Subject: Tilting dividing table for small milling machines

We supply small workshops and training schools. Their vertical mills can drill and mill square to the table, but not at compound angles, on pitch circles or round arcs. We want a hand-cranked tilting rotary table for them, about 1,500 a year.

The work turns through a full circle and tilts from flat to upright. Tilt is set by hand once per job, and must come back to flat and upright without measuring again. Rotation is read to half a minute of arc, and one crank turn should be a whole number of degrees. The work must never drive the crank back. For centring, the platter must also spin freely by hand.

The platter is at least 115 mm across. Customers hold work with 12 mm T-slot nuts and M10 studs, and centre it on Morse taper 2 shanks. The table sits on a machine table with 16 mm T-slots, held by M14 bolts.

Work weighs up to 40 kg flat and 20 kg tilted, with its centre of mass up to 40 mm off the platter. Cutting forces reach 300 N in any direction within that height, with rotation and tilt locked. Milling an arc takes up to 8 N m at the platter, and the hand force should then stay under 30 N.

Headroom is short. Flat, the platter's face may stand 160 mm above the machine table. Nothing may rise above 220 mm at any tilt. Overall width, crank included, is at most 370 mm. One person lifts it on, so keep it under 22 kg.

It works among iron chips and brushed-on coolant, which must stay out of the drive.

The designer's answer:

**What the loads ask for**

Three cases matter: holding the tilt, holding the rotation, and cranking under a cut.

The tilt is worst near upright. With the layout below, the work's centre of mass lies up to 102 mm from the tilt axis, so 200 N gives 20 N m. The farthest cutting point is 127 mm away, so 300 N adds 38 N m. The lock must hold about 59 N m, plus a little for the head's own weight. Rotation needs 300 N × 63.5 mm = 19 N m at the platter's rim.

**How large a platter the headroom allows**

I choose 127 mm, which gives a face 144 mm above the sole and a mass of 18.2 kg. Scaling the whole table to a 150 mm platter would give 144 × 150/127 = 170 mm of height and 18.2 × (150/127)³ = 30 kg. Both break the limits.

Three T-slots at 120° run out through the rim, so nuts slide in from outside. Each is 12 mm wide and 20 mm deep, with a 21 × 9 mm head.

**Where the tilt axis goes**

The head hangs on two trunnions between two cheeks, with the axis 83 mm above the sole. A hinge at the housing's lower front corner would be simpler. It would put the work 145 mm and the farthest cut 183 mm from the axis: 29 + 55 = 84 N m.

Each trunnion ends 0.5 mm short of its cheek's outer face. An M10 screw therefore pinches the cheek between an outer disc and the trunnion's ring. At 30 N m it pulls 30/(0.2 × 0.010) = 15 kN. Four faces at 19 mm mean radius and friction 0.12 hold 4 × 0.12 × 15,000 × 0.019 = 137 N m. Oil can halve the friction, which leaves 68 N m. With 15 N m on each screw, which the model still notes and must drop, oily faces would hold only 34 N m and let head and work swing down. A single cheek has two such faces and would also hold only 34 N m when oily, which is too little. Pins tie each disc to its trunnion and a dowel ties each trunnion to the housing, so all four faces work.

Two M8 stop screws with lock nuts set flat and upright. The housing's lower front edge is bevelled, so that it swings past the rough cast floor with about 4 mm to spare instead of 1 mm.

**Five degrees a turn**

A single-start worm of module 1 drives a 72-tooth wheel, so one turn is 5°. With 40 teeth a turn is 9°, and two-minute lines on a 58 mm dial would stand only 0.67 mm apart. With 72 teeth they stand 1.2 mm apart. A 90-tooth wheel would be 92.5 mm across and cut into the platter's support, which begins at 92 mm. A vernier divides each two-minute step into 20 seconds.

The worm's pitch diameter is 20 mm, so its lead angle is atan(1/20) = 2.9°. That is below the friction angle of about 6° at friction 0.1, and the thrust faces' friction makes up for oilier teeth, so the drive locks itself at rest.

The wheel is aluminium bronze, throated to wrap the worm. The worm is nitrided 31CrMoV9. Nitriding needs no quench after cutting, so the flanks keep their cut form without thread grinding.

**Letting the platter spin free**

The worm runs in an iron sleeve whose bore is 3 mm off its outside axis. Turning the sleeve 70° moves the worm 3 × sin 70° = 2.8 mm outward and leaves about 0.6 mm between the teeth. A sliding worm carriage would need flat guides and a feed screw. The sleeve needs one round bore, and the same rotation adjusts the backlash. A dog-point screw in a slot stops it both ways, and a brass-tipped screw locks it.

**Carrying and locking the platter**

The platter lies on a ring-shaped land in the housing, 92 to 124 mm across. A sealed 6007 ball bearing guides the spindle. The bearing alone would let the platter rock by its internal clearance. A shim chosen at assembly makes it draw the platter lightly onto the land. Upright, work and cut tip the platter about the bearing with 500 N × 112 mm = 56 N m. With the land's edge as fulcrum, the bearing holds this with 56/0.062 = 900 N along the spindle, against the 5 kN (half its static rating) that it may take.

Two clamps press the platter's lower flange onto the land. An M6 screw at 10 N m pulls 8.3 kN, of which 37% reaches the toe. Toe and land together hold about 2 × 3,050 × 0.12 × (0.062 + 0.054) = 85 N m.

The Morse taper is a hardened sleeve pressed into the iron platter, because bare iron would soon be scored by shanks. The spindle is open below for knocking them out.

**Making it at 1,500 a year**

Base, loose cheek, housing and platter are sand-cast grey iron. The shapes are hollow and heavy-sectioned, and iron makes a good sliding land. Welded steel would need many cut pieces and more straightening. Casting asks for draft, fillets and machining stock, and the castings are stress-relieved before cutting. The platter's underside and its seats for bearing and wheel are ground in one holding, so they run true together. The taper sleeve's seat opens at the face, so it is ground in a second holding, trued to the bearing seat.

The cheek is separate so that the head can be fitted between the bores. The base's joint face is ground to suit the head, leaving 0.03 mm side play. The cheek is lined up on a mandrel and its dowel holes are reamed in both pieces together.

Trunnions and discs are turned from C45, and the platter clamps are milled from it. Dial, vernier collar, handwheel and handle are turned from free-cutting steel. These pieces are chrome-plated against coolant. Pointers are laser-cut stainless sheet.

Bearing, screws, pins, dowels, keys, rivets, shim and ball oilers are bought to standard sizes. So are the two 16 mm locating keys, which lie on one line with the hold-down bolts.

**Order of assembly**

1. Press the taper sleeve and worm wheel into and onto the platter, and screw the wheel.
2. Build the drive on its sleeve, from worm shaft to handle.
3. Fix the trunnions to the housing, lower the platter in, then fit shim, bearing, plate and nut from below.
4. Slide in the drive with the worm swung out, swing it into mesh, and fit its screws and the platter clamps.
5. Slide the head into the fixed cheek. Add the loose cheek, discs and tilt screws.
6. Set the stops with a dial gauge, then zero and rivet the tilt pointer. Fit the locating keys.

**Check against the brief**

- Platter 115 mm or more: met, 127 mm.
- Face height 160 mm: met, 144 mm.
- Height at any tilt 220 mm: met, about 195 mm at the housing's rear edge, near 68° of tilt.
- Width 370 mm: met, 335 mm from tilt screw to handle end.
- Mass under 22 kg: met, 18.2 kg.
- Work of 40 kg flat: met, 400 N × 14 mm + 38 N m = 44 N m plus the head's share, against 68 N m from the oily tilt lock.
- Tilt 0 to 90°: met. Return to both ends without measuring: to be tested.
- Whole degrees a turn: met, 5°. Reading to half a minute: met, 20 seconds.
- No driving back: met at rest, 2.9° of lead against about 6° of friction angle. Vibration can make a worm creep, so an arc-milling trial must rule that out before release.
- Free spinning: met, 0.6 mm between the teeth.
- T-slot nuts, Morse taper 2, 16 mm slots and M14 bolts: met, with 12 mm slots, a 17.78 mm taper mouth, 16 mm keys, and an 18 mm slot and 16 mm hole for the bolts.
- Tilt lock: to be tested, 137 N m dry and 68 N m at half the friction, against about 59 N m plus the head's share. Oily faces leave little margin, so before release the lock must carry its full load with oiled faces and 30 N m on each tilt screw.
- Rotation lock: met by calculation, 85 N m dry and 42 N m oily against 19 N m.
- Hand force under 30 N: to be tested. The land's friction under 40 kg raises 8 N m to about 10 N m. Teeth and thrust washer then take about 24 N at the 32.5 mm crank. Upright, with a 126 N cut at the rim, it is 8 N m + 0.1 × 326 N × 0.112 m = 11.7 N m, or about 28 N, and the shaft's journal adds more. The crank radius must grow to about 40 mm before the test.
- Chips and coolant kept out: to be tested. The platter covers the gear room and the sealed bearing closes it below. The land's outer edge has no seal and needs one if coolant gets past.

**Weak spots**

- The 0.1 mm of tooth backlash is 0.1/36 rad, or 9.5 minutes, so each position is approached from one side.
- The sleeve's lock screw must be tight before cranking, because the dog slot alone leaves axial play.
- T-nuts must be drawn up before the platter turns, or they can foul the clamp toes. This stays open: the platter's flange must drop 2 mm, so that the toes pass below the slots.
- The tilt scale has 2° lines; finer angles need a gauge.
- Pressing in the taper sleeve closes its mouth by an estimated 0.01 mm, to be gauged on first pieces.
- The head must be tilted up to reach both hold-down bolts.
- The platter is bare iron and needs oiling after wet work.

design.py (build123d, millimetres) builds the pieces and their assembly, and ends with product, the parts list, where each made piece names the folder of its shop programs. Its other words: bodies: what moves as one, the first standing still; joins: how the copies of a body hold; joints: a tree, each at 0 in the pose drawn; holds_by: the pair that keeps a setting, or hand, or load; stops: copies that meet at the end of a range; couples: gears, screws, belts and cables; order: each copy with the way it comes from, and how far; show: about six seconds of the product at work; stands: false if it is held, hung or bolted down; mounted: what a wall, door or bench holds; carries: the load of its use; yearly: how many are made in a year; spec: the ratings, loads, sizes and flows of such a product; tolerances: datums, sizes and fits that matter, by piece. Part 1 of 2:

FILE: design.py
"""Tilting rotary table: 127 mm platter, 72:1 worm drive, tilt 0 to 90 degrees."""
from math import acos, atan, cos, degrees, hypot, pi, radians, sin, sqrt, tan

from build123d import *


TILT, CRANK_TURN, SLOT_TURN = 59, -17, -17.5

# General
DRAFT, CAST_R, CAST_EDGE, EDGE, PLAY, RELIEF_W = 1, 3, 1.5, 0.5, 0.04, 2
TICK_VEE, TICK_DEPTH = 60, 0.2
POINT = tan(radians(20)) / 2  # a 140 degree drill's point, per mm of diameter
PILOT = 0.5  # left in a hole for the boring head
CLEAR = {5: 5.5, 6: 6.6, 8: 9, 10: 11}
COUNTERBORE = {5: (10, 5.5), 8: (14, 9)}
PITCH = {4: 0.7, 5: 0.8, 6: 1, 8: 1.25, 10: 1.5}
SOCKET_HEAD = {5: (8.5, 4), 6: (10, 5), 8: (13, 6), 10: (16, 8)}  # ISO 4762: head, key
RIVET_D, RIVET_L, RIVET_HEAD, RIVET_HOLE, RIVET_DEPTH = 2.5, 6, (4.5, 1.5), 2.7, 6.5  # ISO 8746

# Base and cheeks
HALF_SPAN, CHEEK_T, FLOOR = 77, 19, 23
HALF_DEPTH = 74.5
SIDE_PLAY = 0.03  # between trunnion ring and loose cheek: the base's joint face is ground to suit the head
OUTER, JOINT_X = HALF_SPAN + CHEEK_T, HALF_SPAN + SIDE_PLAY
AXIS_Y, AXIS_Z, CROWN_R, SHOULDER, CHEEK_EDGE = -22, 83, 26, 26, 1
FIXED_HEEL, CHEEK_LIFT = 66, 3.5
LOOSE_HEEL = 45  # steeper, to let the worm boss down
KEYWAY_X, KEYWAY_W, KEYWAY_DEPTH = 10, 16, 3.5  # takes 16 mm locating keys
DISH_X, DISH_R, DISH_FLAT, DISH_DEPTH = -6, 32, 5, 6.5  # seat for a strap clamp
RIB_AT, RIB_SIZE = (57, -34), (12, 34, 3)
TENONS_Y, TENON_SIZE, TENON_SUNK, TENON_SCREW_L, TENON_TAP = (-35, 41), (KEYWAY_W - 0.02, 22, 10), (11, 7), 12, 11  # DIN 6322, 16 h6
REAR_SEAT_DEPTH = 5  # the rear key lies deeper, so that the hold-down bolts' T-nuts pass under it
BOLT_Y, BOLT_SLOT, BOLT_SEAT = 60, 18, (30, 2)  # M14 hold-down bolt of a 16 mm T-slot
MID_BOLT_Y, MID_BOLT_HOLE = 22, 16  # second M14 bolt, just behind the upright head
RELIEFS, RELIEF_Y, RELIEF_L, RELIEF_DEPTH = ((-44, 68), (38, 24)), 8, 108, 12  # middle and width of the sole's hollows
LEVEL_LUG_AT, LEVEL_LUG, LEVEL_STOP_L, LEVEL_TAP = (56, 54), (20, 20, 21), 20, 17  # M8 stop screw for 0 degrees
UPRIGHT_LUG_AT, UPRIGHT_LUG, UPRIGHT_STOP_L, UPRIGHT_Z = (38, 19), (22, 18, 28), 35, 42  # M8 stop screw for 90 degrees
STOP_NUT, STOP_HEAD = (13, 4), (13, 5.3)  # ISO 4035 and ISO 4017
JOINT_Z, JOINT_SCREWS_Y, DOWELS_Y, JOINT_SCREW_L, JOINT_TAP = 13.5, (-56, 0, 56), (-28, 28), 25, 18
DOWEL_D, DOWEL_L, DOWEL_DEPTH = 6, 28, 12  # ISO 8735, reamed through the cheek once the tilt axis is lined up
PLATE_AT, PLATE_SIZE, PLATE_R, PLATE_RIVETS, SHEET = (7.5, 28.5), (64, 31), 2.5, 54, 0.8
POINTER_W, POINTER_ARC, POINTER_RIVET = 12, 44, 12

# Trunnions
TRUNNION_D, RING_D, RING_T, DISC_T, TILT_SCREW_L = 25, 51, 11, 8, 30
TRUNNION_SPIGOT, TRUNNION_TAP, PINCH_GAP = 10, 25, 0.5
RING_BOLTS, RING_TAP, SCREW_M5_L = 37, 13, 16
RING_DOWEL_D, RING_DOWEL_L, RING_DOWEL_DEPTH = 5, 16, 8  # fixes the scale's zero to the housing
DISC_PIN_D, DISC_PIN_L, DISC_PINS, DISC_PIN_DEPTH, DISC_HOLE_DEPTH = 4, 10, 17.5, 6, 4.5  # ISO 8752, key the disc to its trunnion
TILT_TICKS = [(a - 45, 7 if a % 10 == 0 else 5.5) for a in range(0, 91, 2)]

# Housing: z = 0 is the land on which the platter turns, and Z is the spindle's axis
HALF_W, FRONT, BACK, CORNER, TOP, BOTTOM = 65, -66, 91, 17, -1, -55
TRUNNION_Y, TRUNNION_Z, SEAT_X, SEAT_D = -14, -27, HALF_SPAN - RING_T, 47
LEDGE_W, LEDGE_Z, BOSS_X = 15, 15.5, 88
BOSS_FRONT, BOSS_BOTTOM, BOSS_BEVEL = 26, -42, 10
NOSE_BEVEL = 7  # keeps the lower front edge clear of the cast floor
LAND_D, LAND_BORE, ROOM_D, WHEEL_ROOM = 124, 92, 82, (78, 2.5)
BEARING_BORE, BEARING_D, BEARING_W, BEARING_RINGS, BEARING_TOP = 35, 62, 14, (44, 55), -31  # 6007, with the shoulders for its two rings
RACE_D, SEAL_SUNK = 43.6, 0.3
POCKET, POCKET_DEPTH = [(-55, 36), (-28, 36), (-28, 68), (55, 68), (55, 82), (-55, 82)], 25
CLAMP_ANGLES, PAD_R, PAD_SIZE, PAD_Z = (135, -45), 71.5, (13, 28), 2
INDEX_ANGLE, INDEX_R, INDEX_SIZE, INDEX_RIVETS = 30, 72, (9, 16), 9  # read from the handwheel's side
OILER_D, OILER_L, OILER_SEAT, OIL_WAY = 5, 5.5, 8, 4
OIL_RING_R, OIL_RING_DEPTH, LAND_OIL_ANGLE, LAND_OIL_Z = 54, 1, 117, -7  # groove round the land, and its feed
LOCK_X, LOCK_SUNK, RETAINER_X = 75, (8, 12), 42

# Platter
PLATTER_D, PLATTER_H, RIM_EDGE, FINE_EDGE = 127, 34, 1, 0.3
GROOVE_Z, GROOVE_W, GROOVE_D = 13, 5, 115
FACE_RINGS, RING_DEPTH = (55, 80, 105), 1
SLOT_W, SLOT_HEAD, SLOT_DEPTH, SLOT_END, SLOT_EDGE = 12, (21, 9), 20, 41, 1.5  # ISO 299 T-slot 12
PLATTER_TICKS = [(a, 6 if a % 10 == 0 else 5 if a % 5 == 0 else 4) for a in range(360)]
HUB_D, HUB_L, SPINDLE_D, SPINDLE_END, SPINDLE_BORE = 66, 15, 40, -55, 20
NUT_THREAD, NUT_D, NUT_T, NUT_HOLES, PIN_D, KEEPER_D, KEEPER_T, KEEPER_COLLAR = (35, 1.5), 56, 6, 46, 4, 60, 4, 1
SHIM = (35, 45, 0.5)  # DIN 988, picked at assembly so that the bearing draws the platter onto its land without play
MORSE_D, MORSE_TAPER, MORSE_L = 17.78, 0.05, 64  # ISO 296 Morse taper 2
SOCKET_D, SOCKET_SUNK = 27, 2
GRIP, WHEEL_GRIP, SOCKET_GRIP, SOCKET_LEAD = 0.012, 0.025, 0.035, 2  # press fits: bearing rings (k5, M7); worm wheel; taper sleeve (p6 in H6)
BEARING_Z, BEARING_SEAT = BEARING_TOP - BEARING_W, BEARING_D - GRIP
KEEPER_Z, SPINDLE_SHOULDER = BEARING_Z - KEEPER_T, BEARING_TOP + SHIM[2]
JOURNAL_FOOT, THREAD_RELIEF = BEARING_Z - 1, 2.5

# Worm gear
MODULE, TEETH, PRESSURE, BACKLASH, WHEEL_T, WHEEL_BOLTS, WHEEL_SUNK, WHEEL_TAP = 1, 72, 20, 0.1, 8, 53, 2.5, 12
WORM_D, WORM_L, WORM_NECK_D = 20, 28, 17
LEAD, LEAD_ANGLE = pi * MODULE, degrees(atan(MODULE / WORM_D))
PITCH_R, WHEEL_OD, THROAT_R = MODULE * TEETH / 2, MODULE * (TEETH + 2.5), WORM_D / 2 - MODULE
WORM_Y, WORM_Z = PITCH_R + WORM_D / 2, -HUB_L - WHEEL_T / 2
WORM_OD, WORM_ROOT = WORM_D + 2 * MODULE, WORM_D - 2.5 * MODULE

# Drive: places are measured along the worm from its middle
SLEEVE_D, ECCENTRIC, SWING, SLEEVE_START, SLEEVE_END, SPIGOT_D = 30, 3, 70, 23, 101, 34
LOCK_GROOVE, OIL_HOLE, DOG_D, DOG_L, DOG_TIP, DOG_SCREW_L = (29, 9), 3, 4, 3, 12.5, 25
SHAFT_D, SHAFT_THREAD, SEAT_START, WHEEL_SEAT_D = 16, (16, 1.5), 122, 10
THRUST_D, THRUST_BORE, THRUST_T, END_PLAY, LOCK_NUT = 30, 16.1, 4, 0.01, (24, 8)  # ISO 8675 nuts
THRUST_PIN_D, THRUST_PIN_L, THRUST_PIN_DEPTH, THRUST_PIN_AT, THRUST_NOTCH = 2, 6, 4, 102.5, (2.5, 11)  # ISO 8752
SEAT_END, SHAFT_END, KEY_W, KEY_L, KEY_AT, KEY_DEPTHS = 146, 159, 3, 16, 133, (1.8, 1.4)  # DIN 6885
NECK_D, NECK_START, DIAL_D, DIAL_START, DIAL_END = 44, 94, 58, 109, 134
KNURL_W, KNURL_TEETH, KNURL_ROWS, KNURL_DEPTH = 6, 120, 3, 0.3
COLLAR_SCREW_AT, COLLAR_SCREW_ANGLES, VERNIER_ANGLE = 97.5, (-30, 90, 210), -115
DIAL_BORE, THUMB_AT, THUMB_ANGLE = 30, 126, 150
DIAL_TICKS = [(k * 2.4, 6.5 if k % 5 == 0 else 4) for k in range(150)]  # 2 minutes each
VERNIER_TICKS = [(k * 5.2, 4 if k % 3 == 0 else 2.5) for k in range(-3, 4)]  # 20 seconds each
HANDWHEEL_D, RIM_START, RIM_END, CRANK_R = 81, 147, 162, 32.5
NUT_ROOM_D = 26
HANDLE_D, HANDLE_L = (12.5, 15.8, 15.4), 57
AXLE_D, AXLE_L, AXLE_HEAD, AXLE_THREAD_L, WASHER_T = 8, 50, (13, 5.5), 11, 1.6  # ISO 7379

# Platter clamps
CLAMP_W, CLAMP_R, CLAMP_TOP, CLAMP_SCREW_R, CLAMP_STEP, CLAMP_SCREW_L = 25, 77, 17.5, 70.5, 65, 25
CLAMP_TOE, CLAMP_HEEL, CLAMP_RELIEF, CLAMP_TAP = 60.5, 74, 0.5, 12
TOE_R, TOE_TOP = 64, 15.7  # inside the rim the toe is low enough for a DIN 508 T-nut to pass over it

UP, DOWN = (Align.CENTER, Align.CENTER, Align.MIN), (Align.CENTER, Align.CENTER, Align.MAX)


def polar(r, angle, z=0):
    return Vector(r * cos(radians(angle)), r * sin(radians(angle)), z)


def drill_depth(size, tapped):
    return tapped + 4 * PITCH[size]


def turned(*corners):
    """A body of revolution about Z from (diameter, z) corners; a third number chamfers the corner."""
    with BuildPart() as body:
        with BuildSketch(Plane.XZ) as section:
            Polygon(*[(c[0] / 2, c[1]) for c in corners], align=None)
            for d, z, size in (c for c in corners if len(c) == 3):
                chamfer(section.vertices().sort_by_distance((d / 2, z))[0], size)
        revolve(axis=Axis.Z)
    return body.part


def ring(outside, bore, length, edge=EDGE):
    return turned((bore, 0, EDGE), (outside, 0, edge), (outside, length, edge), (bore, length, EDGE))


def drilled(d, depth):
    """A blind hole with its drill point, from z = 0 down."""
    return turned((0, 0), (d, 0), (d, -depth), (0, -depth - POINT * d))


def tapped(size, depth):
    """A blind thread over its tap drill, from z = 0 down."""
    core, deep = size - PITCH[size], drill_depth(size, depth)
    return turned((0, 0), (size, 0), (size, -depth), (core, -depth), (core, -deep), (0, -deep - POINT * core))


def bored(d, depth, beyond):
    """A chamfered seat from z = 0 down, in a flat-bottomed pilot hole that goes on beyond it."""
    return turned((0, 0), (d + 2 * EDGE, 0), (d, -EDGE), (d, -depth), (d - PILOT, -depth), (d - PILOT, -depth - beyond), (0, -depth - beyond))


def vee_ring(d, z, depth):
    """A round groove in the face at z."""
    return turned((d - 2 * depth, z), (d, z - depth), (d + 2 * depth, z))


def level_faces(part, z):
    return part.faces().filter_by(Plane.XY).filter_by_position(Axis.Z, z - 0.01, z + 0.01)


def quarter(angle):
    """A scale is engraved a quarter at a time: the side that the cutter comes from."""
    return round(angle / 90) * 90


def tick_root(d, angle):
    """The bottom of a tick's vee, at the depth that keeps all lines equally wide."""
    return polar(d / 2, angle) - polar(TICK_DEPTH * cos(radians(angle - quarter(angle))) ** 2, quarter(angle))


def graduation(d, ticks, z, way):
    """The (angle, length) ticks of a scale on a rim of diameter d, running from its edge at z along the axis."""
    vee = lambda a: [tick_root(d, a) + polar(r, quarter(a) + side * TICK_VEE / 2, z) for r, side in ((0, 0), (0.6, -1), (0.6, 1))]
    return [Solid.extrude(Face(Wire.make_polygon(vee(a))), (0, 0, way * length)) for a, length in ticks]


def crown_point(y, z, side):
    """Where a cheek's edge from (y, z) runs into the crown."""
    reach = Vector(y - AXIS_Y, z - AXIS_Z)
    return Vector(AXIS_Y, AXIS_Z) + reach.normalized().rotate(Axis.Z, side * degrees(acos(CROWN_R / reach.length))) * CROWN_R


def cheek_outline(heel, bottom):
    """A cheek seen along the tilt axis."""
    foot, toe = HALF_DEPTH, HALF_DEPTH - (SHOULDER - bottom) * tan(radians(DRAFT))
    front, rear = crown_point(-toe, SHOULDER, -1), crown_point(heel, SHOULDER, 1)
    with BuildSketch() as outline:
        with BuildLine():
            Polyline(front, (-toe, SHOULDER), (-foot, bottom), (foot, bottom), (toe, SHOULDER), (heel, SHOULDER), rear)
            ThreePointArc(rear, (AXIS_Y, AXIS_Z + CROWN_R), front)
        make_face()
        fillet(outline.vertices().filter_by_position(Axis.Y, SHOULDER - 1, SHOULDER + 1), CAST_R + 1)
    return outline.sketch


def dish():
    """The hollow in the floor's front edge."""
    low, middle = FLOOR - DISH_DEPTH, ((DISH_FLAT + DISH_R) / 2, FLOOR - DISH_DEPTH / 2)
    with BuildPart() as hollow:
        with BuildSketch(Plane.XZ):
            with BuildLine():
                Polyline((DISH_R, FLOOR), (DISH_R, SHOULDER), (0, SHOULDER), (0, low), (DISH_FLAT, low))
                TangentArc((DISH_FLAT, low), middle, tangent=(1, 0))
                TangentArc((DISH_R, FLOOR), middle, tangent=(-1, 0))
            make_face()
        revolve(axis=Axis.Z)
    return Pos(DISH_X, -HALF_DEPTH) * hollow.part


def cast_floor(end, stock=0):
    """The base's floor with its dish, rib, stop lugs and bolt slot; stock is added under it and where the stops' nuts bear."""
    with BuildPart() as floor:
        with BuildSketch(Plane.YZ.offset(-HALF_SPAN - EDGE)) as section:
            with Locations((0, -stock)):
                Trapezoid(2 * HALF_DEPTH, FLOOR + stock, 90 - DRAFT, align=(Align.CENTER, Align.MIN))
            fillet(section.vertices().group_by(Axis.Y)[-1], CAST_EDGE)
        extrude(amount=HALF_SPAN + EDGE + end)
        add(dish(), mode=Mode.SUBTRACT)
        for at, (width, length, height) in (
                (RIB_AT, RIB_SIZE), (LEVEL_LUG_AT, Vector(LEVEL_LUG) + (0, 0, stock)),
                (Vector(UPRIGHT_LUG_AT) + (0, CAST_R / 2), Vector(UPRIGHT_LUG) + (0, CAST_R, 0))):
            with BuildSketch(Plane.XY.offset(FLOOR)), Locations(at):
                RectangleRounded(width, length, CAST_R)
            extrude(amount=height, taper=2 * DRAFT)
        fillet([e for wire in floor.faces().filter_by(Plane.XY).sort_by(SortBy.AREA)[-2].inner_wires() for e in wire.edges()], 2)
        with BuildSketch(Plane.XY.offset(FLOOR)):
            SlotCenterPoint((KEYWAY_X, HALF_DEPTH), (KEYWAY_X, BOLT_Y), BOLT_SLOT)
        extrude(amount=-FLOOR - stock, taper=DRAFT, mode=Mode.SUBTRACT)
    return floor.part


STOP_Y, STOP_Z = AXIS_Y + TRUNNION_Z - BOTTOM, AXIS_Z - TRUNNION_Z + BOTTOM
LEVEL_SEAT = Pos(*LEVEL_LUG_AT, FLOOR + LEVEL_LUG[2])
UPRIGHT_SEAT = Pos(UPRIGHT_LUG_AT[0], UPRIGHT_LUG_AT[1] + UPRIGHT_LUG[1] / 2, UPRIGHT_Z) * Rot(-90, 0, 0)
STOP_FOOT, NUT_FLAT = FLOOR + CAST_R, UPRIGHT_LUG[0] / 2 - CAST_EDGE
# What is milled off the upright stop's lug: a flat for the nut, with both corners broken
NUT_FACE = [(UPRIGHT_SEAT.position.X + x, UPRIGHT_SEAT.position.Y + y) for x, y in (
    (-UPRIGHT_LUG[0], 7), (-NUT_FLAT - CAST_R, -CAST_R), (-NUT_FLAT, 0), (NUT_FLAT, 0), (NUT_FLAT + CAST_R, -CAST_R), (UPRIGHT_LUG[0], 7))]
SLOT_RIMS = ((BOLT_SEAT[0], FLOOR), (BOLT_SLOT, FLOOR - BOLT_SEAT[1]))  # width and height of the chamfered edges round the rear bolt
TENON_SEATS = [Pos(KEYWAY_X, y, z) * Rot(180, 0, 0) for y, z in zip(TENONS_Y, (KEYWAY_DEPTH, REAR_SEAT_DEPTH))]
OUTSIDE = Plane((-OUTER, *PLATE_AT), x_dir=(0, -1, 0), z_dir=(-1, 0, 0)).location
CROWN = Plane((-HALF_SPAN - POINTER_W / 2, AXIS_Y, AXIS_Z), x_dir=(0, 0, 1), z_dir=(-1, 0, 0)).location
PLATE_HOLES = [Pos(side * PLATE_RIVETS / 2, 0) for side in (-1, 1)]
POINTER_HOLES = [Rot(0, 0, side * POINTER_RIVET) * Pos(CROWN_R, 0) * Rot(0, 90, 0) for side in (-1, 1)]
BASE_RIVETS = [OUTSIDE * p for p in PLATE_HOLES] + [CROWN * p for p in POINTER_HOLES]


def sole_hollows(stock=0):
    with BuildPart() as hollows:
        with BuildSketch(Plane.XY.offset(RELIEF_DEPTH)):
            for x, width in RELIEFS:
                with Locations((x, RELIEF_Y)):
                    RectangleRounded(width, RELIEF_L, 2 * CAST_R)
        extrude(amount=RELIEF_DEPTH + stock, dir=(0, 0, -1), taper=-2 * DRAFT)
        fillet(hollows.edges().group_by(Axis.Z)[-1], CAST_R)
    return hollows.part


def make_base():
    with BuildPart() as base:
        extrude(Plane.YZ.offset(-OUTER) * cheek_outline(FIXED_HEEL, 0), CHEEK_T, dir=(1, 0, 0))
        chamfer(base.faces().sort_by(Axis.X)[0].edges(), CHEEK_EDGE)
        chamfer(base.faces().sort_by(Axis.X)[-1].edges(), EDGE)
        add(cast_floor(JOINT_X))
        add(sole_hollows(), mode=Mode.SUBTRACT)
        with BuildSketch(Plane.XY.offset(STOP_FOOT)):
            Polygon(*NUT_FACE, align=None)
        extrude(amount=STOP_Z, dir=(0, 0, 1), mode=Mode.SUBTRACT)
        chamfer(level_faces(base, FLOOR + UPRIGHT_LUG[2]).edges().sort_by(Axis.Y)[-1], EDGE)
        with Locations(UPRIGHT_SEAT):
            Hole(8 / 2, UPRIGHT_LUG[1])
        with Locations(LEVEL_SEAT):
            add(tapped(8, LEVEL_TAP), mode=Mode.SUBTRACT)
        with Locations((KEYWAY_X, 0)):
            Box(KEYWAY_W, 2 * HALF_DEPTH, KEYWAY_DEPTH, align=UP, mode=Mode.SUBTRACT)
        sole, joint = level_faces(base, 0), base.faces().sort_by(Axis.X)[-1]
        chamfer((sole.edges() + joint.edges()).filter_by_position(Axis.X, CHEEK_T / 2 - OUTER, OUTER), EDGE)
        with BuildSketch(Plane.XY.offset(FLOOR)):
            SlotCenterPoint((KEYWAY_X, HALF_DEPTH), (KEYWAY_X, BOLT_Y), BOLT_SEAT[0])
        extrude(amount=-BOLT_SEAT[1], mode=Mode.SUBTRACT)
        for width, z in SLOT_RIMS:
            with BuildSketch(Plane.XY.offset(z)):
                SlotCenterPoint((KEYWAY_X, HALF_DEPTH), (KEYWAY_X, BOLT_Y), width + 2 * EDGE)
            extrude(amount=-2 * EDGE, taper=45, mode=Mode.SUBTRACT)
        with Locations((KEYWAY_X, MID_BOLT_Y, FLOOR)):
            CounterBoreHole(MID_BOLT_HOLE / 2, BOLT_SEAT[0] / 2, BOLT_SEAT[1], FLOOR)
        with Locations((KEYWAY_X, TENONS_Y[1])):
            Box(KEYWAY_W, BOLT_Y - MID_BOLT_Y, REAR_SEAT_DEPTH, align=UP, mode=Mode.SUBTRACT)
        with Locations(*TENON_SEATS):
            add(tapped(6, TENON_TAP), mode=Mode.SUBTRACT)
        with Locations(Plane.YZ.offset(-HALF_SPAN)), Locations((AXIS_Y, AXIS_Z)):
            Hole(TRUNNION_D / 2, CHEEK_T)
        with Locations(Plane.YZ.offset(JOINT_X)):
            with Locations(*[(y, JOINT_Z) for y in JOINT_SCREWS_Y]):
                add(tapped(8, JOINT_TAP), mode=Mode.SUBTRACT)
            with Locations(*[(y, JOINT_Z) for y in DOWELS_Y]):
                add(drilled(DOWEL_D, DOWEL_DEPTH), mode=Mode.SUBTRACT)
        with Locations(*BASE_RIVETS):
            add(drilled(RIVET_D, RIVET_DEPTH), mode=Mode.SUBTRACT)
    return base.part


def make_loose_cheek():
    """Lies on its inner face."""
    with BuildPart() as cheek:
        extrude(cheek_outline(LOOSE_HEEL, CHEEK_LIFT), CHEEK_T, dir=(0, 0, 1), taper=DRAFT)
        chamfer(cheek.faces().filter_by(Plane.XY).edges(), EDGE)
        with Locations(Plane.XY.offset(CHEEK_T)):
            with Locations(*[(y, JOINT_Z) for y in JOINT_SCREWS_Y]):
                CounterBoreHole(CLEAR[8] / 2, COUNTERBORE[8][0] / 2, COUNTERBORE[8][1])
                CounterSinkHole(CLEAR[8] / 2, COUNTERBORE[8][0] / 2 + EDGE, counter_sink_angle=90)
            with Locations(*[(y, JOINT_Z) for y in DOWELS_Y]):
                Hole(DOWEL_D / 2)
        with Locations(Pos(AXIS_Y, AXIS_Z) * Rot(180, 0, 0)):
            CounterSinkHole(TRUNNION_D / 2, TRUNNION_D / 2 + EDGE, counter_sink_angle=90)
    return cheek.part


def make_nameplate():
    with BuildPart() as plate:
        with BuildSketch():
            RectangleRounded(*PLATE_SIZE, PLATE_R)
            with Locations(*PLATE_HOLES):
                Circle(RIVET_HOLE / 2, mode=Mode.SUBTRACT)
        extrude(amount=SHEET)
    return plate.part


def make_tilt_pointer():
    """Curved to the cheek's crown, with its line on +X."""
    with BuildPart() as pointer:
        with BuildSketch(Plane.XZ.rotated((0, 0, -POINTER_ARC / 2))), Locations((CROWN_R + SHEET / 2, 0)):
            Rectangle(SHEET, POINTER_W)
        revolve(axis=Axis.Z, revolution_arc=POINTER_ARC)
        with Locations(*POINTER_HOLES):
            Hole(RIVET_HOLE / 2, 2 * SHEET)
        add(graduation(2 * (CROWN_R + SHEET), [(0, POINTER_W / 2)], -POINTER_W / 2, 1), mode=Mode.SUBTRACT)
    return pointer.part


RING_HOLES, RING_DOWEL = PolarLocations(RING_BOLTS / 2, 4).locations, Pos(polar(RING_BOLTS / 2, 45))
DISC_PIN_HOLES = PolarLocations(DISC_PINS / 2, 2).locations
TRUNNION_END = RING_T + CHEEK_T - PINCH_GAP


def make_trunnion():
    """Spigot in the housing, ring against the cheek, journal a little shorter than the cheek."""
    d = TRUNNION_D - PLAY
    with BuildPart() as trunnion:
        add(turned(
            (0, -TRUNNION_SPIGOT), (d, -TRUNNION_SPIGOT, 1), (d, 0), (RING_D, 0, EDGE), (RING_D, RING_T),
            (d - 1, RING_T), (d - 1, RING_T + RELIEF_W), (d, RING_T + RELIEF_W), (d, TRUNNION_END, 1), (0, TRUNNION_END)))
        with Locations((0, 0, TRUNNION_END)):
            add(tapped(10, TRUNNION_TAP), mode=Mode.SUBTRACT)
            with Locations(*DISC_PIN_HOLES):
                add(drilled(DISC_PIN_D, DISC_PIN_DEPTH), mode=Mode.SUBTRACT)
        with Locations((0, 0, RING_T)):
            with Locations(*RING_HOLES):
                CounterBoreHole(CLEAR[5] / 2, COUNTERBORE[5][0] / 2, COUNTERBORE[5][1])
            with Locations(RING_DOWEL):
                Hole(RING_DOWEL_D / 2)
    return trunnion.part


def make_scale_trunnion():
    with BuildPart() as trunnion:
        add(make_trunnion())
        add(graduation(RING_D, TILT_TICKS, RING_T, -1), mode=Mode.SUBTRACT)
    return trunnion.part


def make_clamp_disc():
    with BuildPart() as disc:
        add(ring(RING_D, CLEAR[10], DISC_T, 0.8))
        with Locations(Rot(180, 0, 0)), Locations(*DISC_PIN_HOLES):
            add(drilled(DISC_PIN_D, DISC_HOLE_DEPTH), mode=Mode.SUBTRACT)
    return disc.part


SLEEVE_Z, SLEEVE_SEAT, WORM_ROOM = WORM_Z - ECCENTRIC, BOSS_X - SLEEVE_START + 3, SLEEVE_START + WORM_L / 2
SEATS = [Plane((side * SEAT_X, TRUNNION_Y, TRUNNION_Z), x_dir=(0, 1, 1), z_dir=(side, 0, 0)).location for side in (-1, 1)]
INDEX_HOLES = [Pos(INDEX_R, side * INDEX_RIVETS / 2) for side in (-1, 1)]
INDEX_RIVET_PLACES = [Rot(0, 0, INDEX_ANGLE) * p for p in INDEX_HOLES]
LAND_FEED = polar(OIL_RING_R, LAND_OIL_ANGLE)
LOCK_HOLE, MESH_OILER, LAND_OILER = (Pos(x, BACK, z) * Rot(-90, 0, 0) for x, z in ((LOCK_X, SLEEVE_Z), (0, WORM_Z), (LAND_FEED.X, LAND_OIL_Z)))
OIL_WAYS = ((MESH_OILER, BACK - WORM_Y - WORM_OD / 2), (LAND_OILER, BACK - LAND_FEED.Y + OIL_HOLE / 2))  # mouth, depth


def drafted_block(corners, top, bottom):
    """A block that narrows both ways from the parting, which lies at the trunnions' height."""
    with BuildPart() as block:
        with BuildSketch(Plane.XY.offset(TRUNNION_Z)) as plan:
            Polygon(*corners, align=None)
            fillet(plan.vertices(), CAST_R)
        for z in (top, bottom):
            extrude(plan.sketch, abs(z - TRUNNION_Z), dir=(0, 0, z - TRUNNION_Z), taper=DRAFT)
    return block.part


def worm_boss():
    """Its end is cast long, and its lower front edge is bevelled to clear the loose cheek."""
    inner, outer = HALF_W - 2 * CAST_R, BOSS_X + CAST_R + EDGE
    with BuildPart() as boss:
        add(drafted_block([(inner, BOSS_FRONT), (outer, BOSS_FRONT), (outer, BACK), (inner, BACK)], TOP, BOSS_BOTTOM))
        fillet(boss.faces().sort_by(Axis.Z)[-1].edges(), CAST_EDGE)
        split(bisect_by=Plane((0, BOSS_FRONT + BOSS_BEVEL, BOSS_BOTTOM), z_dir=(0, 1, 1)))
    return boss.part


def pocket_floor():
    with BuildSketch() as floor:
        Polygon(*POCKET, align=None)
        fillet(floor.vertices(), 2 * CAST_R)
    return floor.sketch


def housing_casting(stock=0):
    """The housing before any hole is made, with stock on the faces to be cut."""
    right = [(HALF_W - CORNER, FRONT), (HALF_W, FRONT + CORNER), (HALF_W, BACK)]
    ledge_root = (BACK - LEDGE_W - 0.5, TOP)
    with BuildPart() as casting:
        add(drafted_block(right + [(-x, y) for x, y in reversed(right)], LEDGE_Z, BOTTOM + EDGE))
        extrude(casting.faces().sort_by(Axis.Z)[0], EDGE + stock, taper=DRAFT if stock else 45)  # the stock, or the underside's chamfer
        with BuildSketch(Plane.YZ) as step:
            Polygon((FRONT, TOP), ledge_root, (BACK - LEDGE_W, LEDGE_Z), (FRONT, LEDGE_Z), align=None)
            fillet(step.vertices().sort_by_distance(ledge_root)[0], CAST_R)
        extrude(amount=HALF_W, both=True, mode=Mode.SUBTRACT)
        root = casting.faces().filter_by(GeomType.CYLINDER).sort_by_distance((0, *ledge_root))[0].edges().filter_by(Axis.X)
        fillet([e for e in casting.edges() if e.bounding_box().min.Z > TOP - EDGE and e not in root], CAST_EDGE)
        split(bisect_by=Plane((0, FRONT + NOSE_BEVEL, BOTTOM), z_dir=(0, 1, 1)))
        add(worm_boss())
        with Locations(*SEATS), Locations((0, 0, stock)):
            Cylinder(SEAT_D / 2, CAST_R + stock, align=DOWN)
        with BuildSketch(Plane.XY.offset(TOP)):
            Circle(LAND_D / 2)
            Circle(LAND_BORE / 2, mode=Mode.SUBTRACT)
            with PolarLocations(INDEX_R, 1, INDEX_ANGLE):
                RectangleRounded(*INDEX_SIZE, 2)
        extrude(amount=stock - TOP, taper=DRAFT)
        with BuildSketch(Plane.XY.offset(TOP)), PolarLocations(PAD_R, 2, CLAMP_ANGLES[0]):
            RectangleRounded(*PAD_SIZE, CAST_R + 1)
        extrude(amount=PAD_Z + stock - TOP, taper=DRAFT)
        add(turned((0, TOP), (ROOM_D, TOP), (ROOM_D - 2, TRUNNION_Z + WHEEL_ROOM[1], 2), (0, TRUNNION_Z + WHEEL_ROOM[1])), mode=Mode.SUBTRACT)
        with BuildSketch(Plane.XY.offset(BOTTOM + POCKET_DEPTH)):
            add(pocket_floor())
        extrude(amount=POCKET_DEPTH + stock, dir=(0, 0, -1), taper=-2 * DRAFT, mode=Mode.SUBTRACT)
        fillet(casting.edges(Select.LAST).group_by(Axis.Z)[-1], 2)
    return casting.part


def make_housing():
    with BuildPart() as housing:
        add(housing_casting())
        split(bisect_by=Plane.YZ.offset(BOSS_X), keep=Keep.BOTTOM)
        chamfer(housing.faces().sort_by(Axis.X)[-1].edges() + level_faces(housing, PAD_Z).edges(), EDGE)
        with BuildSketch(Plane.XY.offset(BOTTOM)):  # chamfer round the pocket
            offset(pocket_floor(), POCKET_DEPTH * tan(radians(2 * DRAFT)) + EDGE)
        extrude(amount=2 * EDGE, taper=45, mode=Mode.SUBTRACT)
        CounterBoreHole(BEARING_RINGS[1] / 2, WHEEL_ROOM[0] / 2, -TRUNNION_Z, -BOTTOM)
        add(turned((0, BEARING_TOP), (BEARING_SEAT, BEARING_TOP), (BEARING_SEAT, BOTTOM + 1), (BEARING_SEAT + 2, BOTTOM), (0, BOTTOM)), mode=Mode.SUBTRACT)
        add(vee_ring(2 * OIL_RING_R, 0, OIL_RING_DEPTH), mode=Mode.SUBTRACT)
        with Locations(LAND_FEED):
            add(drilled(OIL_HOLE, -LAND_OIL_Z), mode=Mode.SUBTRACT)
        for mouth, depth in OIL_WAYS:
            with Locations(mouth):
                add([drilled(OIL_WAY, depth), drilled(OILER_D, OILER_SEAT)], mode=Mode.SUBTRACT)
        with Locations(Plane.YZ.offset(BOSS_X)), Locations((WORM_Y, SLEEVE_Z)):
            add(bored(SLEEVE_D, SLEEVE_SEAT, WORM_ROOM), mode=Mode.SUBTRACT)
        with Locations(*SEATS):
            add(bored(TRUNNION_D, TRUNNION_SPIGOT + 1, 1), mode=Mode.SUBTRACT)
            with Locations(*RING_HOLES):
                add(tapped(5, RING_TAP), mode=Mode.SUBTRACT)
            with Locations(RING_DOWEL):
                add(drilled(RING_DOWEL_D, RING_DOWEL_DEPTH), mode=Mode.SUBTRACT)
        with Locations(*[polar(CLAMP_SCREW_R, a, PAD_Z) for a in CLAMP_ANGLES]):
            add(tapped(6, CLAMP_TAP), mode=Mode.SUBTRACT)
        with Locations(*INDEX_RIVET_PLACES):
            add(drilled(RIVET_D, RIVET_DEPTH), mode=Mode.SUBTRACT)
        with Locations((LOCK_X, WORM_Y, SLEEVE_Z)):
            Cylinder(OILER_D / 2, -SLEEVE_Z, align=UP, mode=Mode.SUBTRACT)
        with Locations(LOCK_HOLE):
            add([drilled(6, BACK - WORM_Y), drilled(*LOCK_SUNK)], mode=Mode.SUBTRACT)
        with Locations((RETAINER_X, WORM_Y, SLEEVE_Z)):
            Cylinder(6 / 2, SLEEVE_Z - BOTTOM, align=DOWN, mode=Mode.SUBTRACT)
    return housing.part


def make_platter_index():
    """A flat arrow that points at the platter's scale."""
    (length, width), tip = INDEX_SIZE, PLATTER_D / 2 + EDGE
    with BuildPart() as index:
        with BuildSketch() as outline:
            Polygon((tip, 0), *[(INDEX_R + x * length / 2, y * width / 2) for x, y in ((-1, -1), (1, -1), (1, 1), (-1, 1))], align=None)
            fillet(outline.vertices().sort_by(Axis.X)[1:], 2)
            with Locations(*INDEX_HOLES):
                Circle(RIVET_HOLE / 2, mode=Mode.SUBTRACT)
        extrude(amount=SHEET)
    return index.part


def clamp_outline():
    with BuildSketch() as outline:
        Circle(CLAMP_R)
        with Locations((CLAMP_TOE, 0)):
            Rectangle(CLAMP_R, CLAMP_W, align=(Align.MIN, Align.CENTER), mode=Mode.INTERSECT)
    return outline.sketch


def make_platter_clamp():
    """Stands on its heel, so that the screw pulls the toe onto the platter's flange."""
    with BuildPart() as clamp:
        extrude(Pos(0, 0, PAD_Z) * clamp_outline(), CLAMP_TOP - PAD_Z)
        for x, z in ((CLAMP_STEP, GROOVE_Z), (CLAMP_HEEL, PAD_Z + CLAMP_RELIEF)):
            Box(2 * x, CLAMP_W, z, align=UP, mode=Mode.SUBTRACT)
        with Locations((0, 0, TOE_TOP)):
            Cylinder(TOE_R, CLAMP_TOP, align=UP, mode=Mode.SUBTRACT)
        with Locations((CLAMP_SCREW_R, 0)):
            Hole(CLEAR[6] / 2, CLAMP_TOP)
    return clamp.part


WHEEL_HOLES = PolarLocations(WHEEL_BOLTS / 2, 4, 45).locations
SOCKET_Z = PLATTER_H - SOCKET_SUNK - MORSE_L


def platter_blank(stock=0):
    """The turned platter, with grinding stock on its underside and on the seats of bearing, wheel and taper sleeve."""
    journal, seat, socket = BEARING_BORE + GRIP + 2 * stock, SPINDLE_D + WHEEL_GRIP + 2 * stock, SOCKET_D - 2 * stock
    thread, shoulder, relief = NUT_THREAD[0], SPINDLE_SHOULDER, JOURNAL_FOOT - THREAD_RELIEF
    return turned(
        (SPINDLE_BORE, SPINDLE_END, EDGE), (thread, SPINDLE_END, 1), (thread, relief), (thread - 2.5, relief), (thread - 2.5, JOURNAL_FOOT),
        (journal, JOURNAL_FOOT, EDGE + stock), (journal, shoulder), (seat, shoulder, EDGE + stock), (seat, -HUB_L), (HUB_D, -HUB_L, EDGE), (HUB_D, -stock), (PLATTER_D, -stock, FINE_EDGE + stock),
        (PLATTER_D, GROOVE_Z, FINE_EDGE), (GROOVE_D, GROOVE_Z), (GROOVE_D, GROOVE_Z + GROOVE_W), (PLATTER_D, GROOVE_Z + GROOVE_W, FINE_EDGE), (PLATTER_D, PLATTER_H, RIM_EDGE),
        (socket, PLATTER_H, 1.5 + stock), (socket, SOCKET_Z), (SPINDLE_BORE, SOCKET_Z))


def slot_mouth(width):
    """How far out a slot's flanks run straight."""
    return sqrt(PLATTER_D**2 - width**2) / 2 - EDGE


def make_platter():
    face, floor = Plane.XY.offset(PLATTER_H), Plane.XY.offset(PLATTER_H - SLOT_DEPTH)
    with BuildPart() as platter:
        add(platter_blank())
        for d in FACE_RINGS:
            add(vee_ring(d, PLATTER_H, RING_DEPTH), mode=Mode.SUBTRACT)
        for plane, width, height, slope in ((floor, SLOT_W, SLOT_DEPTH, 0), (floor, *SLOT_HEAD, 0), (face, SLOT_W + 2 * SLOT_EDGE, -SLOT_EDGE, 45)):
            with BuildSketch(plane), PolarLocations(PLATTER_D / 2, 3):
                SlotCenterToCenter(PLATTER_D - 2 * SLOT_END, width)
            extrude(amount=height, taper=slope, mode=Mode.SUBTRACT)
        for width, height in ((SLOT_W, SLOT_DEPTH), SLOT_HEAD):  # chamfers where the slots open into the rim
            with BuildSketch(floor), PolarLocations(slot_mouth(width), 3):
                Trapezoid(width + 4 * EDGE, 2 * EDGE, 45, rotation=90, align=(Align.CENTER, Align.MAX))
            extrude(amount=height, mode=Mode.SUBTRACT)
        with Locations(Pos(0, 0, -HUB_L) * Rot(180, 0, 0)), Locations(*WHEEL_HOLES):
            add(tapped(5, WHEEL_TAP), mode=Mode.SUBTRACT)
        add(graduation(PLATTER_D, PLATTER_TICKS, 0, 1), mode=Mode.SUBTRACT)
    return platter.part


def make_taper_sleeve():
    """Grips over its whole length, so that the taper stays true, and stands on the floor of its seat."""
    d = SOCKET_D + SOCKET_GRIP
    with BuildPart() as sleeve:
        add(turned((MORSE_D - MORSE_TAPER * MORSE_L, 0), (d - 2 * EDGE, 0), (d, SOCKET_LEAD), (d, MORSE_L, EDGE), (MORSE_D, MORSE_L, EDGE)))
    return sleeve.part


def wheel_blank(stock=0):
    return ring(WHEEL_OD, SPINDLE_D - 2 * stock, WHEEL_T)


def flank_hollow(h):
    """How far the worm's flank falls back from a straight tooth, h beside the wheel's middle."""
    return (hypot(WORM_D / 2, h) - WORM_D / 2) * tan(radians(PRESSURE))


def tooth_flank(h, side):
    """The involute that rolls on the worm's flank in the plane h beside the wheel's middle."""
    worm_r, screw = hypot(WORM_D / 2, h), LEAD / 2 / pi
    base_r = PITCH_R * cos(atan(tan(radians(PRESSURE)) * WORM_D / 2 / worm_r + side * screw * h / worm_r**2))
    involute = lambda r: tan(acos(base_r / r)) - acos(base_r / r)
    on_pitch = screw * atan(2 * h / WORM_D) + side * (LEAD / 4 + BACKLASH / 2 - flank_hollow(h))
    radii = (PITCH_R - 1.25 * MODULE, PITCH_R, WHEEL_OD / 2 + 0.25)
    return Edge.make_three_point_arc(*[polar(r, degrees(on_pitch / PITCH_R + side * (involute(r) - involute(PITCH_R))), WHEEL_T / 2 + h) for r in radii])


def make_worm_wheel():
    """Throated, with hollow right-hand flanks that touch the worm along a line; one tooth lies on +X at half height."""
    flanks = [(tooth_flank(WHEEL_T * k / 4, -1), tooth_flank(WHEEL_T * k / 4, 1)) for k in range(-2, 3)]  # the roots run straight across
    gap = Solid.make_loft([Wire([a, Edge.make_line(a @ 1, b @ 1), b, Edge.make_line(b @ 0, a @ 0)]) for a, b in flanks])
    with BuildPart() as wheel:
        add(wheel_blank())
        with Locations((0, 0, WHEEL_T / 2)):
            Torus(WORM_Y, THROAT_R, mode=Mode.SUBTRACT)
        with PolarLocations(0, TEETH, 180 / TEETH):
            add(gap, mode=Mode.SUBTRACT)
        with Locations(Rot(180, 0, 0)), Locations(*WHEEL_HOLES):
            CounterBoreHole(CLEAR[5] / 2, COUNTERBORE[5][0] / 2, WHEEL_SUNK)
    return wheel.part


def make_retaining_plate():
    """Its collar clamps the bearing's inner ring against the shim; its rim covers the bearing."""
    bore, collar, rim = NUT_THREAD[0] + 0.1, BEARING_RINGS[0], KEEPER_T - KEEPER_COLLAR
    with BuildPart() as plate:
        add(turned((bore, 0, EDGE), (KEEPER_D, 0, EDGE), (KEEPER_D, rim, EDGE), (collar, rim), (collar, KEEPER_T), (bore, KEEPER_T, EDGE)))
    return plate.part


def make_spindle_nut():
    """Two holes for a pin spanner, and one for the screw that locks it."""
    with BuildPart() as nut:
        add(ring(NUT_D, NUT_THREAD[0], NUT_T))
        with PolarLocations(NUT_HOLES / 2, 2, 90):
            Hole(PIN_D / 2)
        with Locations((NUT_HOLES / 2, 0)):
            Hole(4 / 2)
    return nut.part


WORM_GAP = LEAD / 2 - 2.5 * MODULE * tan(radians(PRESSURE))
JOURNAL_END = SLEEVE_END + THRUST_T - EDGE
ROUND_RELIEFS = ((WORM_NECK_D, WORM_L / 2 + 2.5, 2.5), (SHAFT_D - 3, SLEEVE_START + 1.5, 1.5))  # root diameter, z, radius


def shaft_blank(stock=0):
    """The worm shaft before its round reliefs and its worm are cut, with grinding stock on the journal."""
    d, seat, thread = SHAFT_D - PLAY + 2 * stock, WHEEL_SEAT_D - PLAY / 2, SHAFT_THREAD[0]
    return turned(
        (0, -WORM_L / 2), (WORM_OD, -WORM_L / 2, 2), (WORM_OD, SLEEVE_START), (d, SLEEVE_START), (d, JOURNAL_END, EDGE + stock),
        (thread - 2.5, JOURNAL_END), (thread - 2.5, JOURNAL_END + THREAD_RELIEF), (thread, JOURNAL_END + THREAD_RELIEF), (thread, SEAT_START, 1),
        (seat, SEAT_START), (seat, SEAT_END - EDGE, EDGE), (6, SEAT_END - EDGE), (6, SEAT_END + 1.5), (8, SEAT_END + 1.5), (8, SHAFT_END, 0.8), (0, SHAFT_END))


def make_worm_shaft():
    """Single start, right hand; a crest lies on +X at z = 0."""
    mouth = WORM_GAP + 2 * 2.5 * MODULE * tan(radians(PRESSURE))
    gap = [(r, 0, side * w / 2) for r, w, side in ((WORM_ROOT / 2, WORM_GAP, -1), (WORM_ROOT / 2 + 2.5, mouth, -1), (WORM_ROOT / 2 + 2.5, mouth, 1), (WORM_ROOT / 2, WORM_GAP, 1))]
    groove = Solid.sweep(Face(Wire.make_polygon(gap)), Wire([Edge.make_helix(LEAD, LEAD, WORM_D / 2)]), is_frenet=True)
    with BuildPart() as shaft:
        add(shaft_blank())
        for root, z, r in ROUND_RELIEFS:
            with Locations((0, 0, z)):
                Torus(root / 2 + r, r, mode=Mode.SUBTRACT)
        for turn in range(-6, 5):
            add(Pos(0, 0, (turn + 0.5) * LEAD) * groove, mode=Mode.SUBTRACT)
        with BuildSketch(Plane.YZ.offset(WHEEL_SEAT_D / 2 - KEY_DEPTHS[0])), Locations((0, KEY_AT)):
            SlotOverall(KEY_L, KEY_W, rotation=90)
        extrude(amount=KEY_W, mode=Mode.SUBTRACT)
        with Locations(radial(SHAFT_D / 2, 0, THRUST_PIN_AT)):
            add(drilled(THRUST_PIN_D, THRUST_PIN_DEPTH), mode=Mode.SUBTRACT)
    return shaft.part


def make_thrust_washer():
    """Hard, with ground faces; the pin in its notch turns it with the shaft."""
    width, reach = THRUST_NOTCH
    with BuildPart() as washer:
        add(ring(THRUST_D, THRUST_BORE, THRUST_T))
        with BuildSketch(), Locations((reach / 2, 0)):
            SlotOverall(reach, width)
        extrude(amount=THRUST_T, mode=Mode.SUBTRACT)
    return washer.part


DOG_FLOOR = DOG_TIP * cos(radians(SWING / 2)) - DOG_D / 2 * sin(radians(SWING / 2))
DOG_SLOT_W, DOG_ANGLE = DOG_D + 0.4, 90 + SWING / 2


def sleeve_body():
    """The part that lies in the housing, about its own axis."""
    d, (groove, width) = SLEEVE_D - PLAY, LOCK_GROOVE
    return turned((0, SLEEVE_START), (d, SLEEVE_START, 1), (d, LOCK_X - width / 2), (groove, LOCK_X - width / 2), (groove, LOCK_X + width / 2), (d, LOCK_X + width / 2), (d, BOSS_X), (0, BOSS_X))


def sleeve_head():
    """The flange, and the spigot for the vernier collar."""
    d = SPIGOT_D - PLAY
    return turned((0, BOSS_X), (NECK_D, BOSS_X), (NECK_D, NECK_START, EDGE), (d, NECK_START), (d, SLEEVE_END, EDGE), (0, SLEEVE_END))


def make_eccentric_sleeve():
    """Z is the worm's axis; the body lies off it toward +Y. The slot's floor stops on the retaining screw both ways."""
    with BuildPart() as sleeve:
        add(sleeve_head())
        with Locations((0, ECCENTRIC)):
            add(sleeve_body())
            with Locations((0, 0, RETAINER_X)), PolarLocations(DOG_FLOOR, 1, DOG_ANGLE):
                Box(SLEEVE_D, SLEEVE_D, DOG_SLOT_W, align=(Align.MIN, Align.CENTER, Align.CENTER), mode=Mode.SUBTRACT)
        Hole(SHAFT_D / 2, SLEEVE_END)
        with Locations((0, 0, LOCK_X)):
            Cylinder(OIL_HOLE / 2, SLEEVE_D, rotation=(90, 0, 0), align=UP, mode=Mode.SUBTRACT)
    return sleeve.part


def radial(r, angle, z):
    """A place on a rim, with its Z pointing outward."""
    return Rot(0, 0, angle) * Pos(r, 0, z) * Rot(0, 90, 0)


COLLAR_L, DIAL_L, DIAL_GAP = DIAL_START - NECK_START, DIAL_END - DIAL_START, 0.3
KNURL_AT = DIAL_L - KNURL_W


def make_vernier_collar():
    step = SLEEVE_END - NECK_START
    with BuildPart() as collar:
        add(turned((SPIGOT_D, 0, EDGE), (NECK_D, 0, EDGE), (NECK_D, step), (DIAL_D, step, 1), (DIAL_D, COLLAR_L - DIAL_GAP), (SPIGOT_D, COLLAR_L - DIAL_GAP, EDGE)))
        with Locations(*[radial(NECK_D / 2, a, COLLAR_SCREW_AT - NECK_START) for a in COLLAR_SCREW_ANGLES]):
            Hole(4 / 2, NECK_D / 4)
        add(graduation(DIAL_D, VERNIER_TICKS, COLLAR_L - DIAL_GAP, -1), mode=Mode.SUBTRACT)
    return collar.part


def knurl(d, width):
    """A diamond-knurled disc: rows of small pyramids."""
    columns, rows = 2 * KNURL_TEETH, 2 * KNURL_ROWS
    at = lambda i, j: polar(d / 2 - (0 if (i + j) % 2 else KNURL_DEPTH), 360 * i / columns, width * j / rows)
    tips = [(i, j) for i in range(columns) for j in range(rows + 1) if (i + j) % 2]
    flanks = [[at(i, j), at(i + a, j + b), at(i - b, j + a)] for i, j in tips for a, b in ((1, 0), (0, 1), (-1, 0), (0, -1)) if 0 <= j + a + b <= rows]
    ends = [[at(i, j) for i in range(columns)] for j in (0, rows)]
    return Solid(Shell([Face(Wire.make_polygon(corners)) for corners in flanks + ends]))


def dial_blank():
    """A shallow groove parts the scale from the band that is knurled."""
    groove = [(DIAL_D, KNURL_AT - 1), (DIAL_D - 1, KNURL_AT - 1), (DIAL_D - 1, KNURL_AT), (DIAL_D, KNURL_AT)]
    return turned((DIAL_BORE, 0, EDGE), (DIAL_D, 0), *groove, (DIAL_D, DIAL_L, EDGE), (DIAL_BORE, DIAL_L, EDGE))


def make_minute_dial():
    with BuildPart() as dial:
        add(dial_blank())
        with Locations(radial(DIAL_D / 2, THUMB_ANGLE, THUMB_AT - DIAL_START)):
            Hole(4 / 2, DIAL_D / 2)
        add(graduation(DIAL_D, DIAL_TICKS, 0, 1), mode=Mode.SUBTRACT)
        with Locations((0, 0, KNURL_AT)):
            Cylinder(DIAL_D, KNURL_W - EDGE, align=UP, mode=Mode.SUBTRACT)
            add(knurl(DIAL_D, KNURL_W - EDGE))
        Hole(DIAL_BORE / 2, DIAL_L)
    return dial.part

def make_handwheel():
    hub, boss, rim, face, seat = DIAL_BORE - PLAY, *(z - SEAT_START for z in (DIAL_END, RIM_START, RIM_END, SEAT_END))
    with BuildPart() as wheel:
        add(turned(
            (WHEEL_SEAT_D, 0, EDGE), (hub, 0, EDGE), (hub, boss), (NECK_D, boss, EDGE), (NECK_D, rim), (HANDWHEEL_D, rim, 1), (HANDWHEEL_D, face, 1),
            (NUT_ROOM_D, face, 1), (NUT_ROOM_D, seat), (WHEEL_SEAT_D, seat)))
        Box(WHEEL_SEAT_D / 2 + KEY_DEPTHS[1], KEY_W, seat, align=(Align.MIN, Align.CENTER, Align.MIN), mode=Mode.SUBTRACT)
        with Locations(Pos(CRANK_R, 0, rim) * Rot(180, 0, 0)):
            CounterSinkHole(6 / 2, 8 / 2, counter_sink_angle=90)
    return wheel.part


def make_handle():
    root, belly, end = (d / 2 for d in HANDLE_D)
    with BuildPart() as handle:
        with BuildSketch(Plane.XZ):
            with BuildLine():
                ThreePointArc((root, 0), (belly, HANDLE_L * 2 / 3), (end, HANDLE_L))
                Polyline((end, HANDLE_L), (0, HANDLE_L), (0, 0), (root, 0))
            make_face()
        revolve(axis=Axis.Z)
        chamfer(handle.edges().filter_by(GeomType.CIRCLE).sort_by(Axis.Z)[-1], EDGE)
        with Locations((0, 0, HANDLE_L)):
            CounterBoreHole((AXLE_D + 0.2) / 2, (AXLE_HEAD[0] + 0.2) / 2, HANDLE_L - AXLE_L + 0.3)
    return handle.part


# Standard parts


def with_socket(body, top, key, depth):
    with BuildPart() as screw:
        add(body)
        with BuildSketch(Plane.XY.offset(top)):
            RegularPolygon(key / 2, 6, major_radius=False)
        extrude(amount=-depth, mode=Mode.SUBTRACT)
    return screw.part


def make_cap_screw(d, length):
    head, key = SOCKET_HEAD[d]
    return with_socket(turned((0, -length), (d, -length, 0.6), (d, 0), (head, 0), (head, d, d / 10), (0, d)), d, key, 0.55 * d)


def make_set_screw(d, length):
    return with_socket(turned((0, -length), (d, -length, 0.5), (d, 0), (0, 0)), 0, d / 2, d / 2)


def make_dog_screw(d, length):
    return with_socket(turned((0, -length), (DOG_D, -length), (DOG_D, DOG_L - length), (d, DOG_L - length, 0.6), (d, 0), (0, 0)), 0, d / 2, d / 2)


def make_shoulder_screw():
    head, top = AXLE_HEAD[0], AXLE_L + AXLE_HEAD[1]
    return with_socket(turned((0, -AXLE_THREAD_L), (6, -AXLE_THREAD_L, 0.6), (6, 0), (AXLE_D, 0), (AXLE_D, AXLE_L), (head, AXLE_L), (head, top, EDGE), (0, top)), top, 4, 3.5)


def make_thumb_screw():
    return turned((0, -16), (4, -16, EDGE), (4, 0), (16, 0, EDGE), (16, 3.5, EDGE), (0, 3.5))


def make_nut(d, flats, height):
    with BuildPart() as nut:
        with BuildSketch():
            RegularPolygon(flats / 2, 6, major_radius=False)
            Circle(d / 2, mode=Mode.SUBTRACT)
        extrude(amount=height)
    return nut.part


def make_washer(bore, outside, thickness):
    return turned((bore, 0), (outside, 0), (outside, thickness), (bore, thickness))


def make_hex_bolt(d, length, flats, height):
    with BuildPart() as bolt:
        add(turned((0, -length), (d, -length, 0.6), (d, 0), (0, 0)))
        with BuildSketch():
            RegularPolygon(flats / 2, 6, major_radius=False)
        extrude(amount=height)
    return bolt.part


def make_dowel(d, length):
    return turned((0, 0), (d, 0, d / 10), (d, length, d / 10), (0, length))


def make_pull_dowel():
    with BuildPart() as dowel:
        add(make_dowel(DOWEL_D + GRIP, DOWEL_L))
        with Locations((0, 0, DOWEL_L)):
            add(tapped(4, 6), mode=Mode.SUBTRACT)
    return dowel.part


def make_spring_pin(d, length):
    return turned((0.6 * d, 0), (d, 0, d / 10), (d, length, d / 10), (0.6 * d, length))


def make_outer_ring():
    """With the balls and both seals."""
    lip, rim, low, high = RACE_D + 2 * PLAY, BEARING_RINGS[1], SEAL_SUNK, BEARING_W - SEAL_SUNK
    return turned((lip, low), (rim, low), (rim, 0), (BEARING_D, 0, EDGE), (BEARING_D, BEARING_W, EDGE), (rim, BEARING_W), (rim, high), (lip, high))


def make_tenon():
    with BuildPart() as tenon:
        Box(*TENON_SIZE, align=UP)
        chamfer(tenon.edges().filter_by(Axis.Y), EDGE)
        with Locations((0, 0, TENON_SIZE[2])):
            CounterBoreHole(CLEAR[6] / 2, TENON_SUNK[0] / 2, TENON_SUNK[1])
    return tenon.part


def make_key():
    with BuildPart() as key:
        with BuildSketch(Plane.YZ):
            SlotOverall(KEY_L, KEY_W, rotation=90)
        extrude(amount=KEY_W)
    return key.part


def make_rivet():
    head, height = RIVET_HEAD
    with BuildPart() as rivet:
        with BuildSketch(Plane.XZ):
            with BuildLine():
                Polyline((0, height), (0, -RIVET_L), (RIVET_D / 2, -RIVET_L), (RIVET_D / 2, 0), (head / 2, 0))
                TangentArc((0, height), (head / 2, 0), tangent=(1, 0))
            make_face()
        revolve(axis=Axis.Z)
    return rivet.part


def make_oiler():
    with BuildPart() as oiler:
        Cylinder(OILER_D / 2, OILER_L, align=DOWN)
        with Locations((0, 0, -1)):
            Sphere(1.5)
    return oiler.part


SOLE = Pos(0, 0, TENON_SIZE[2] - KEYWAY_DEPTH)  # the keys stand out below it
PIVOT = SOLE * Pos(0, AXIS_Y, AXIS_Z)
TABLE = PIVOT * Rot(TILT, 0, 0) * Pos(0, -TRUNNION_Y, -TRUNNION_Z)
SPINDLE = TABLE * Rot(0, 0, SLOT_TURN + CRANK_TURN / TEETH)
DRIVE = TABLE * Plane((0, WORM_Y, WORM_Z), x_dir=(0, -1, 0), z_dir=(1, 0, 0)).location
COLLAR, CRANK = DRIVE * Rot(0, 0, VERNIER_ANGLE), DRIVE * Rot(0, 0, CRANK_TURN)
GRIP_AXIS = CRANK * Pos(CRANK_R, 0, RIM_END)
JOINT = Plane.YZ.offset(JOINT_X).location
DISC_SEATS = [TABLE * seat * Pos(0, 0, RING_T + play + CHEEK_T) for seat, play in zip(SEATS, (0, SIDE_PLAY))]
OILERS = [Pos(LOCK_X, WORM_Y, TOP), MESH_OILER * Pos(0, 0, -EDGE), LAND_OILER * Pos(0, 0, -EDGE)]
FLIP = Rot(180, 0, 0)

if __name__ == "__main__":
    disc, clamp, rivet, dowel, lock_nut = make_clamp_disc(), make_platter_clamp(), make_rivet(), make_pull_dowel(), make_nut(SHAFT_THREAD[0], *LOCK_NUT)
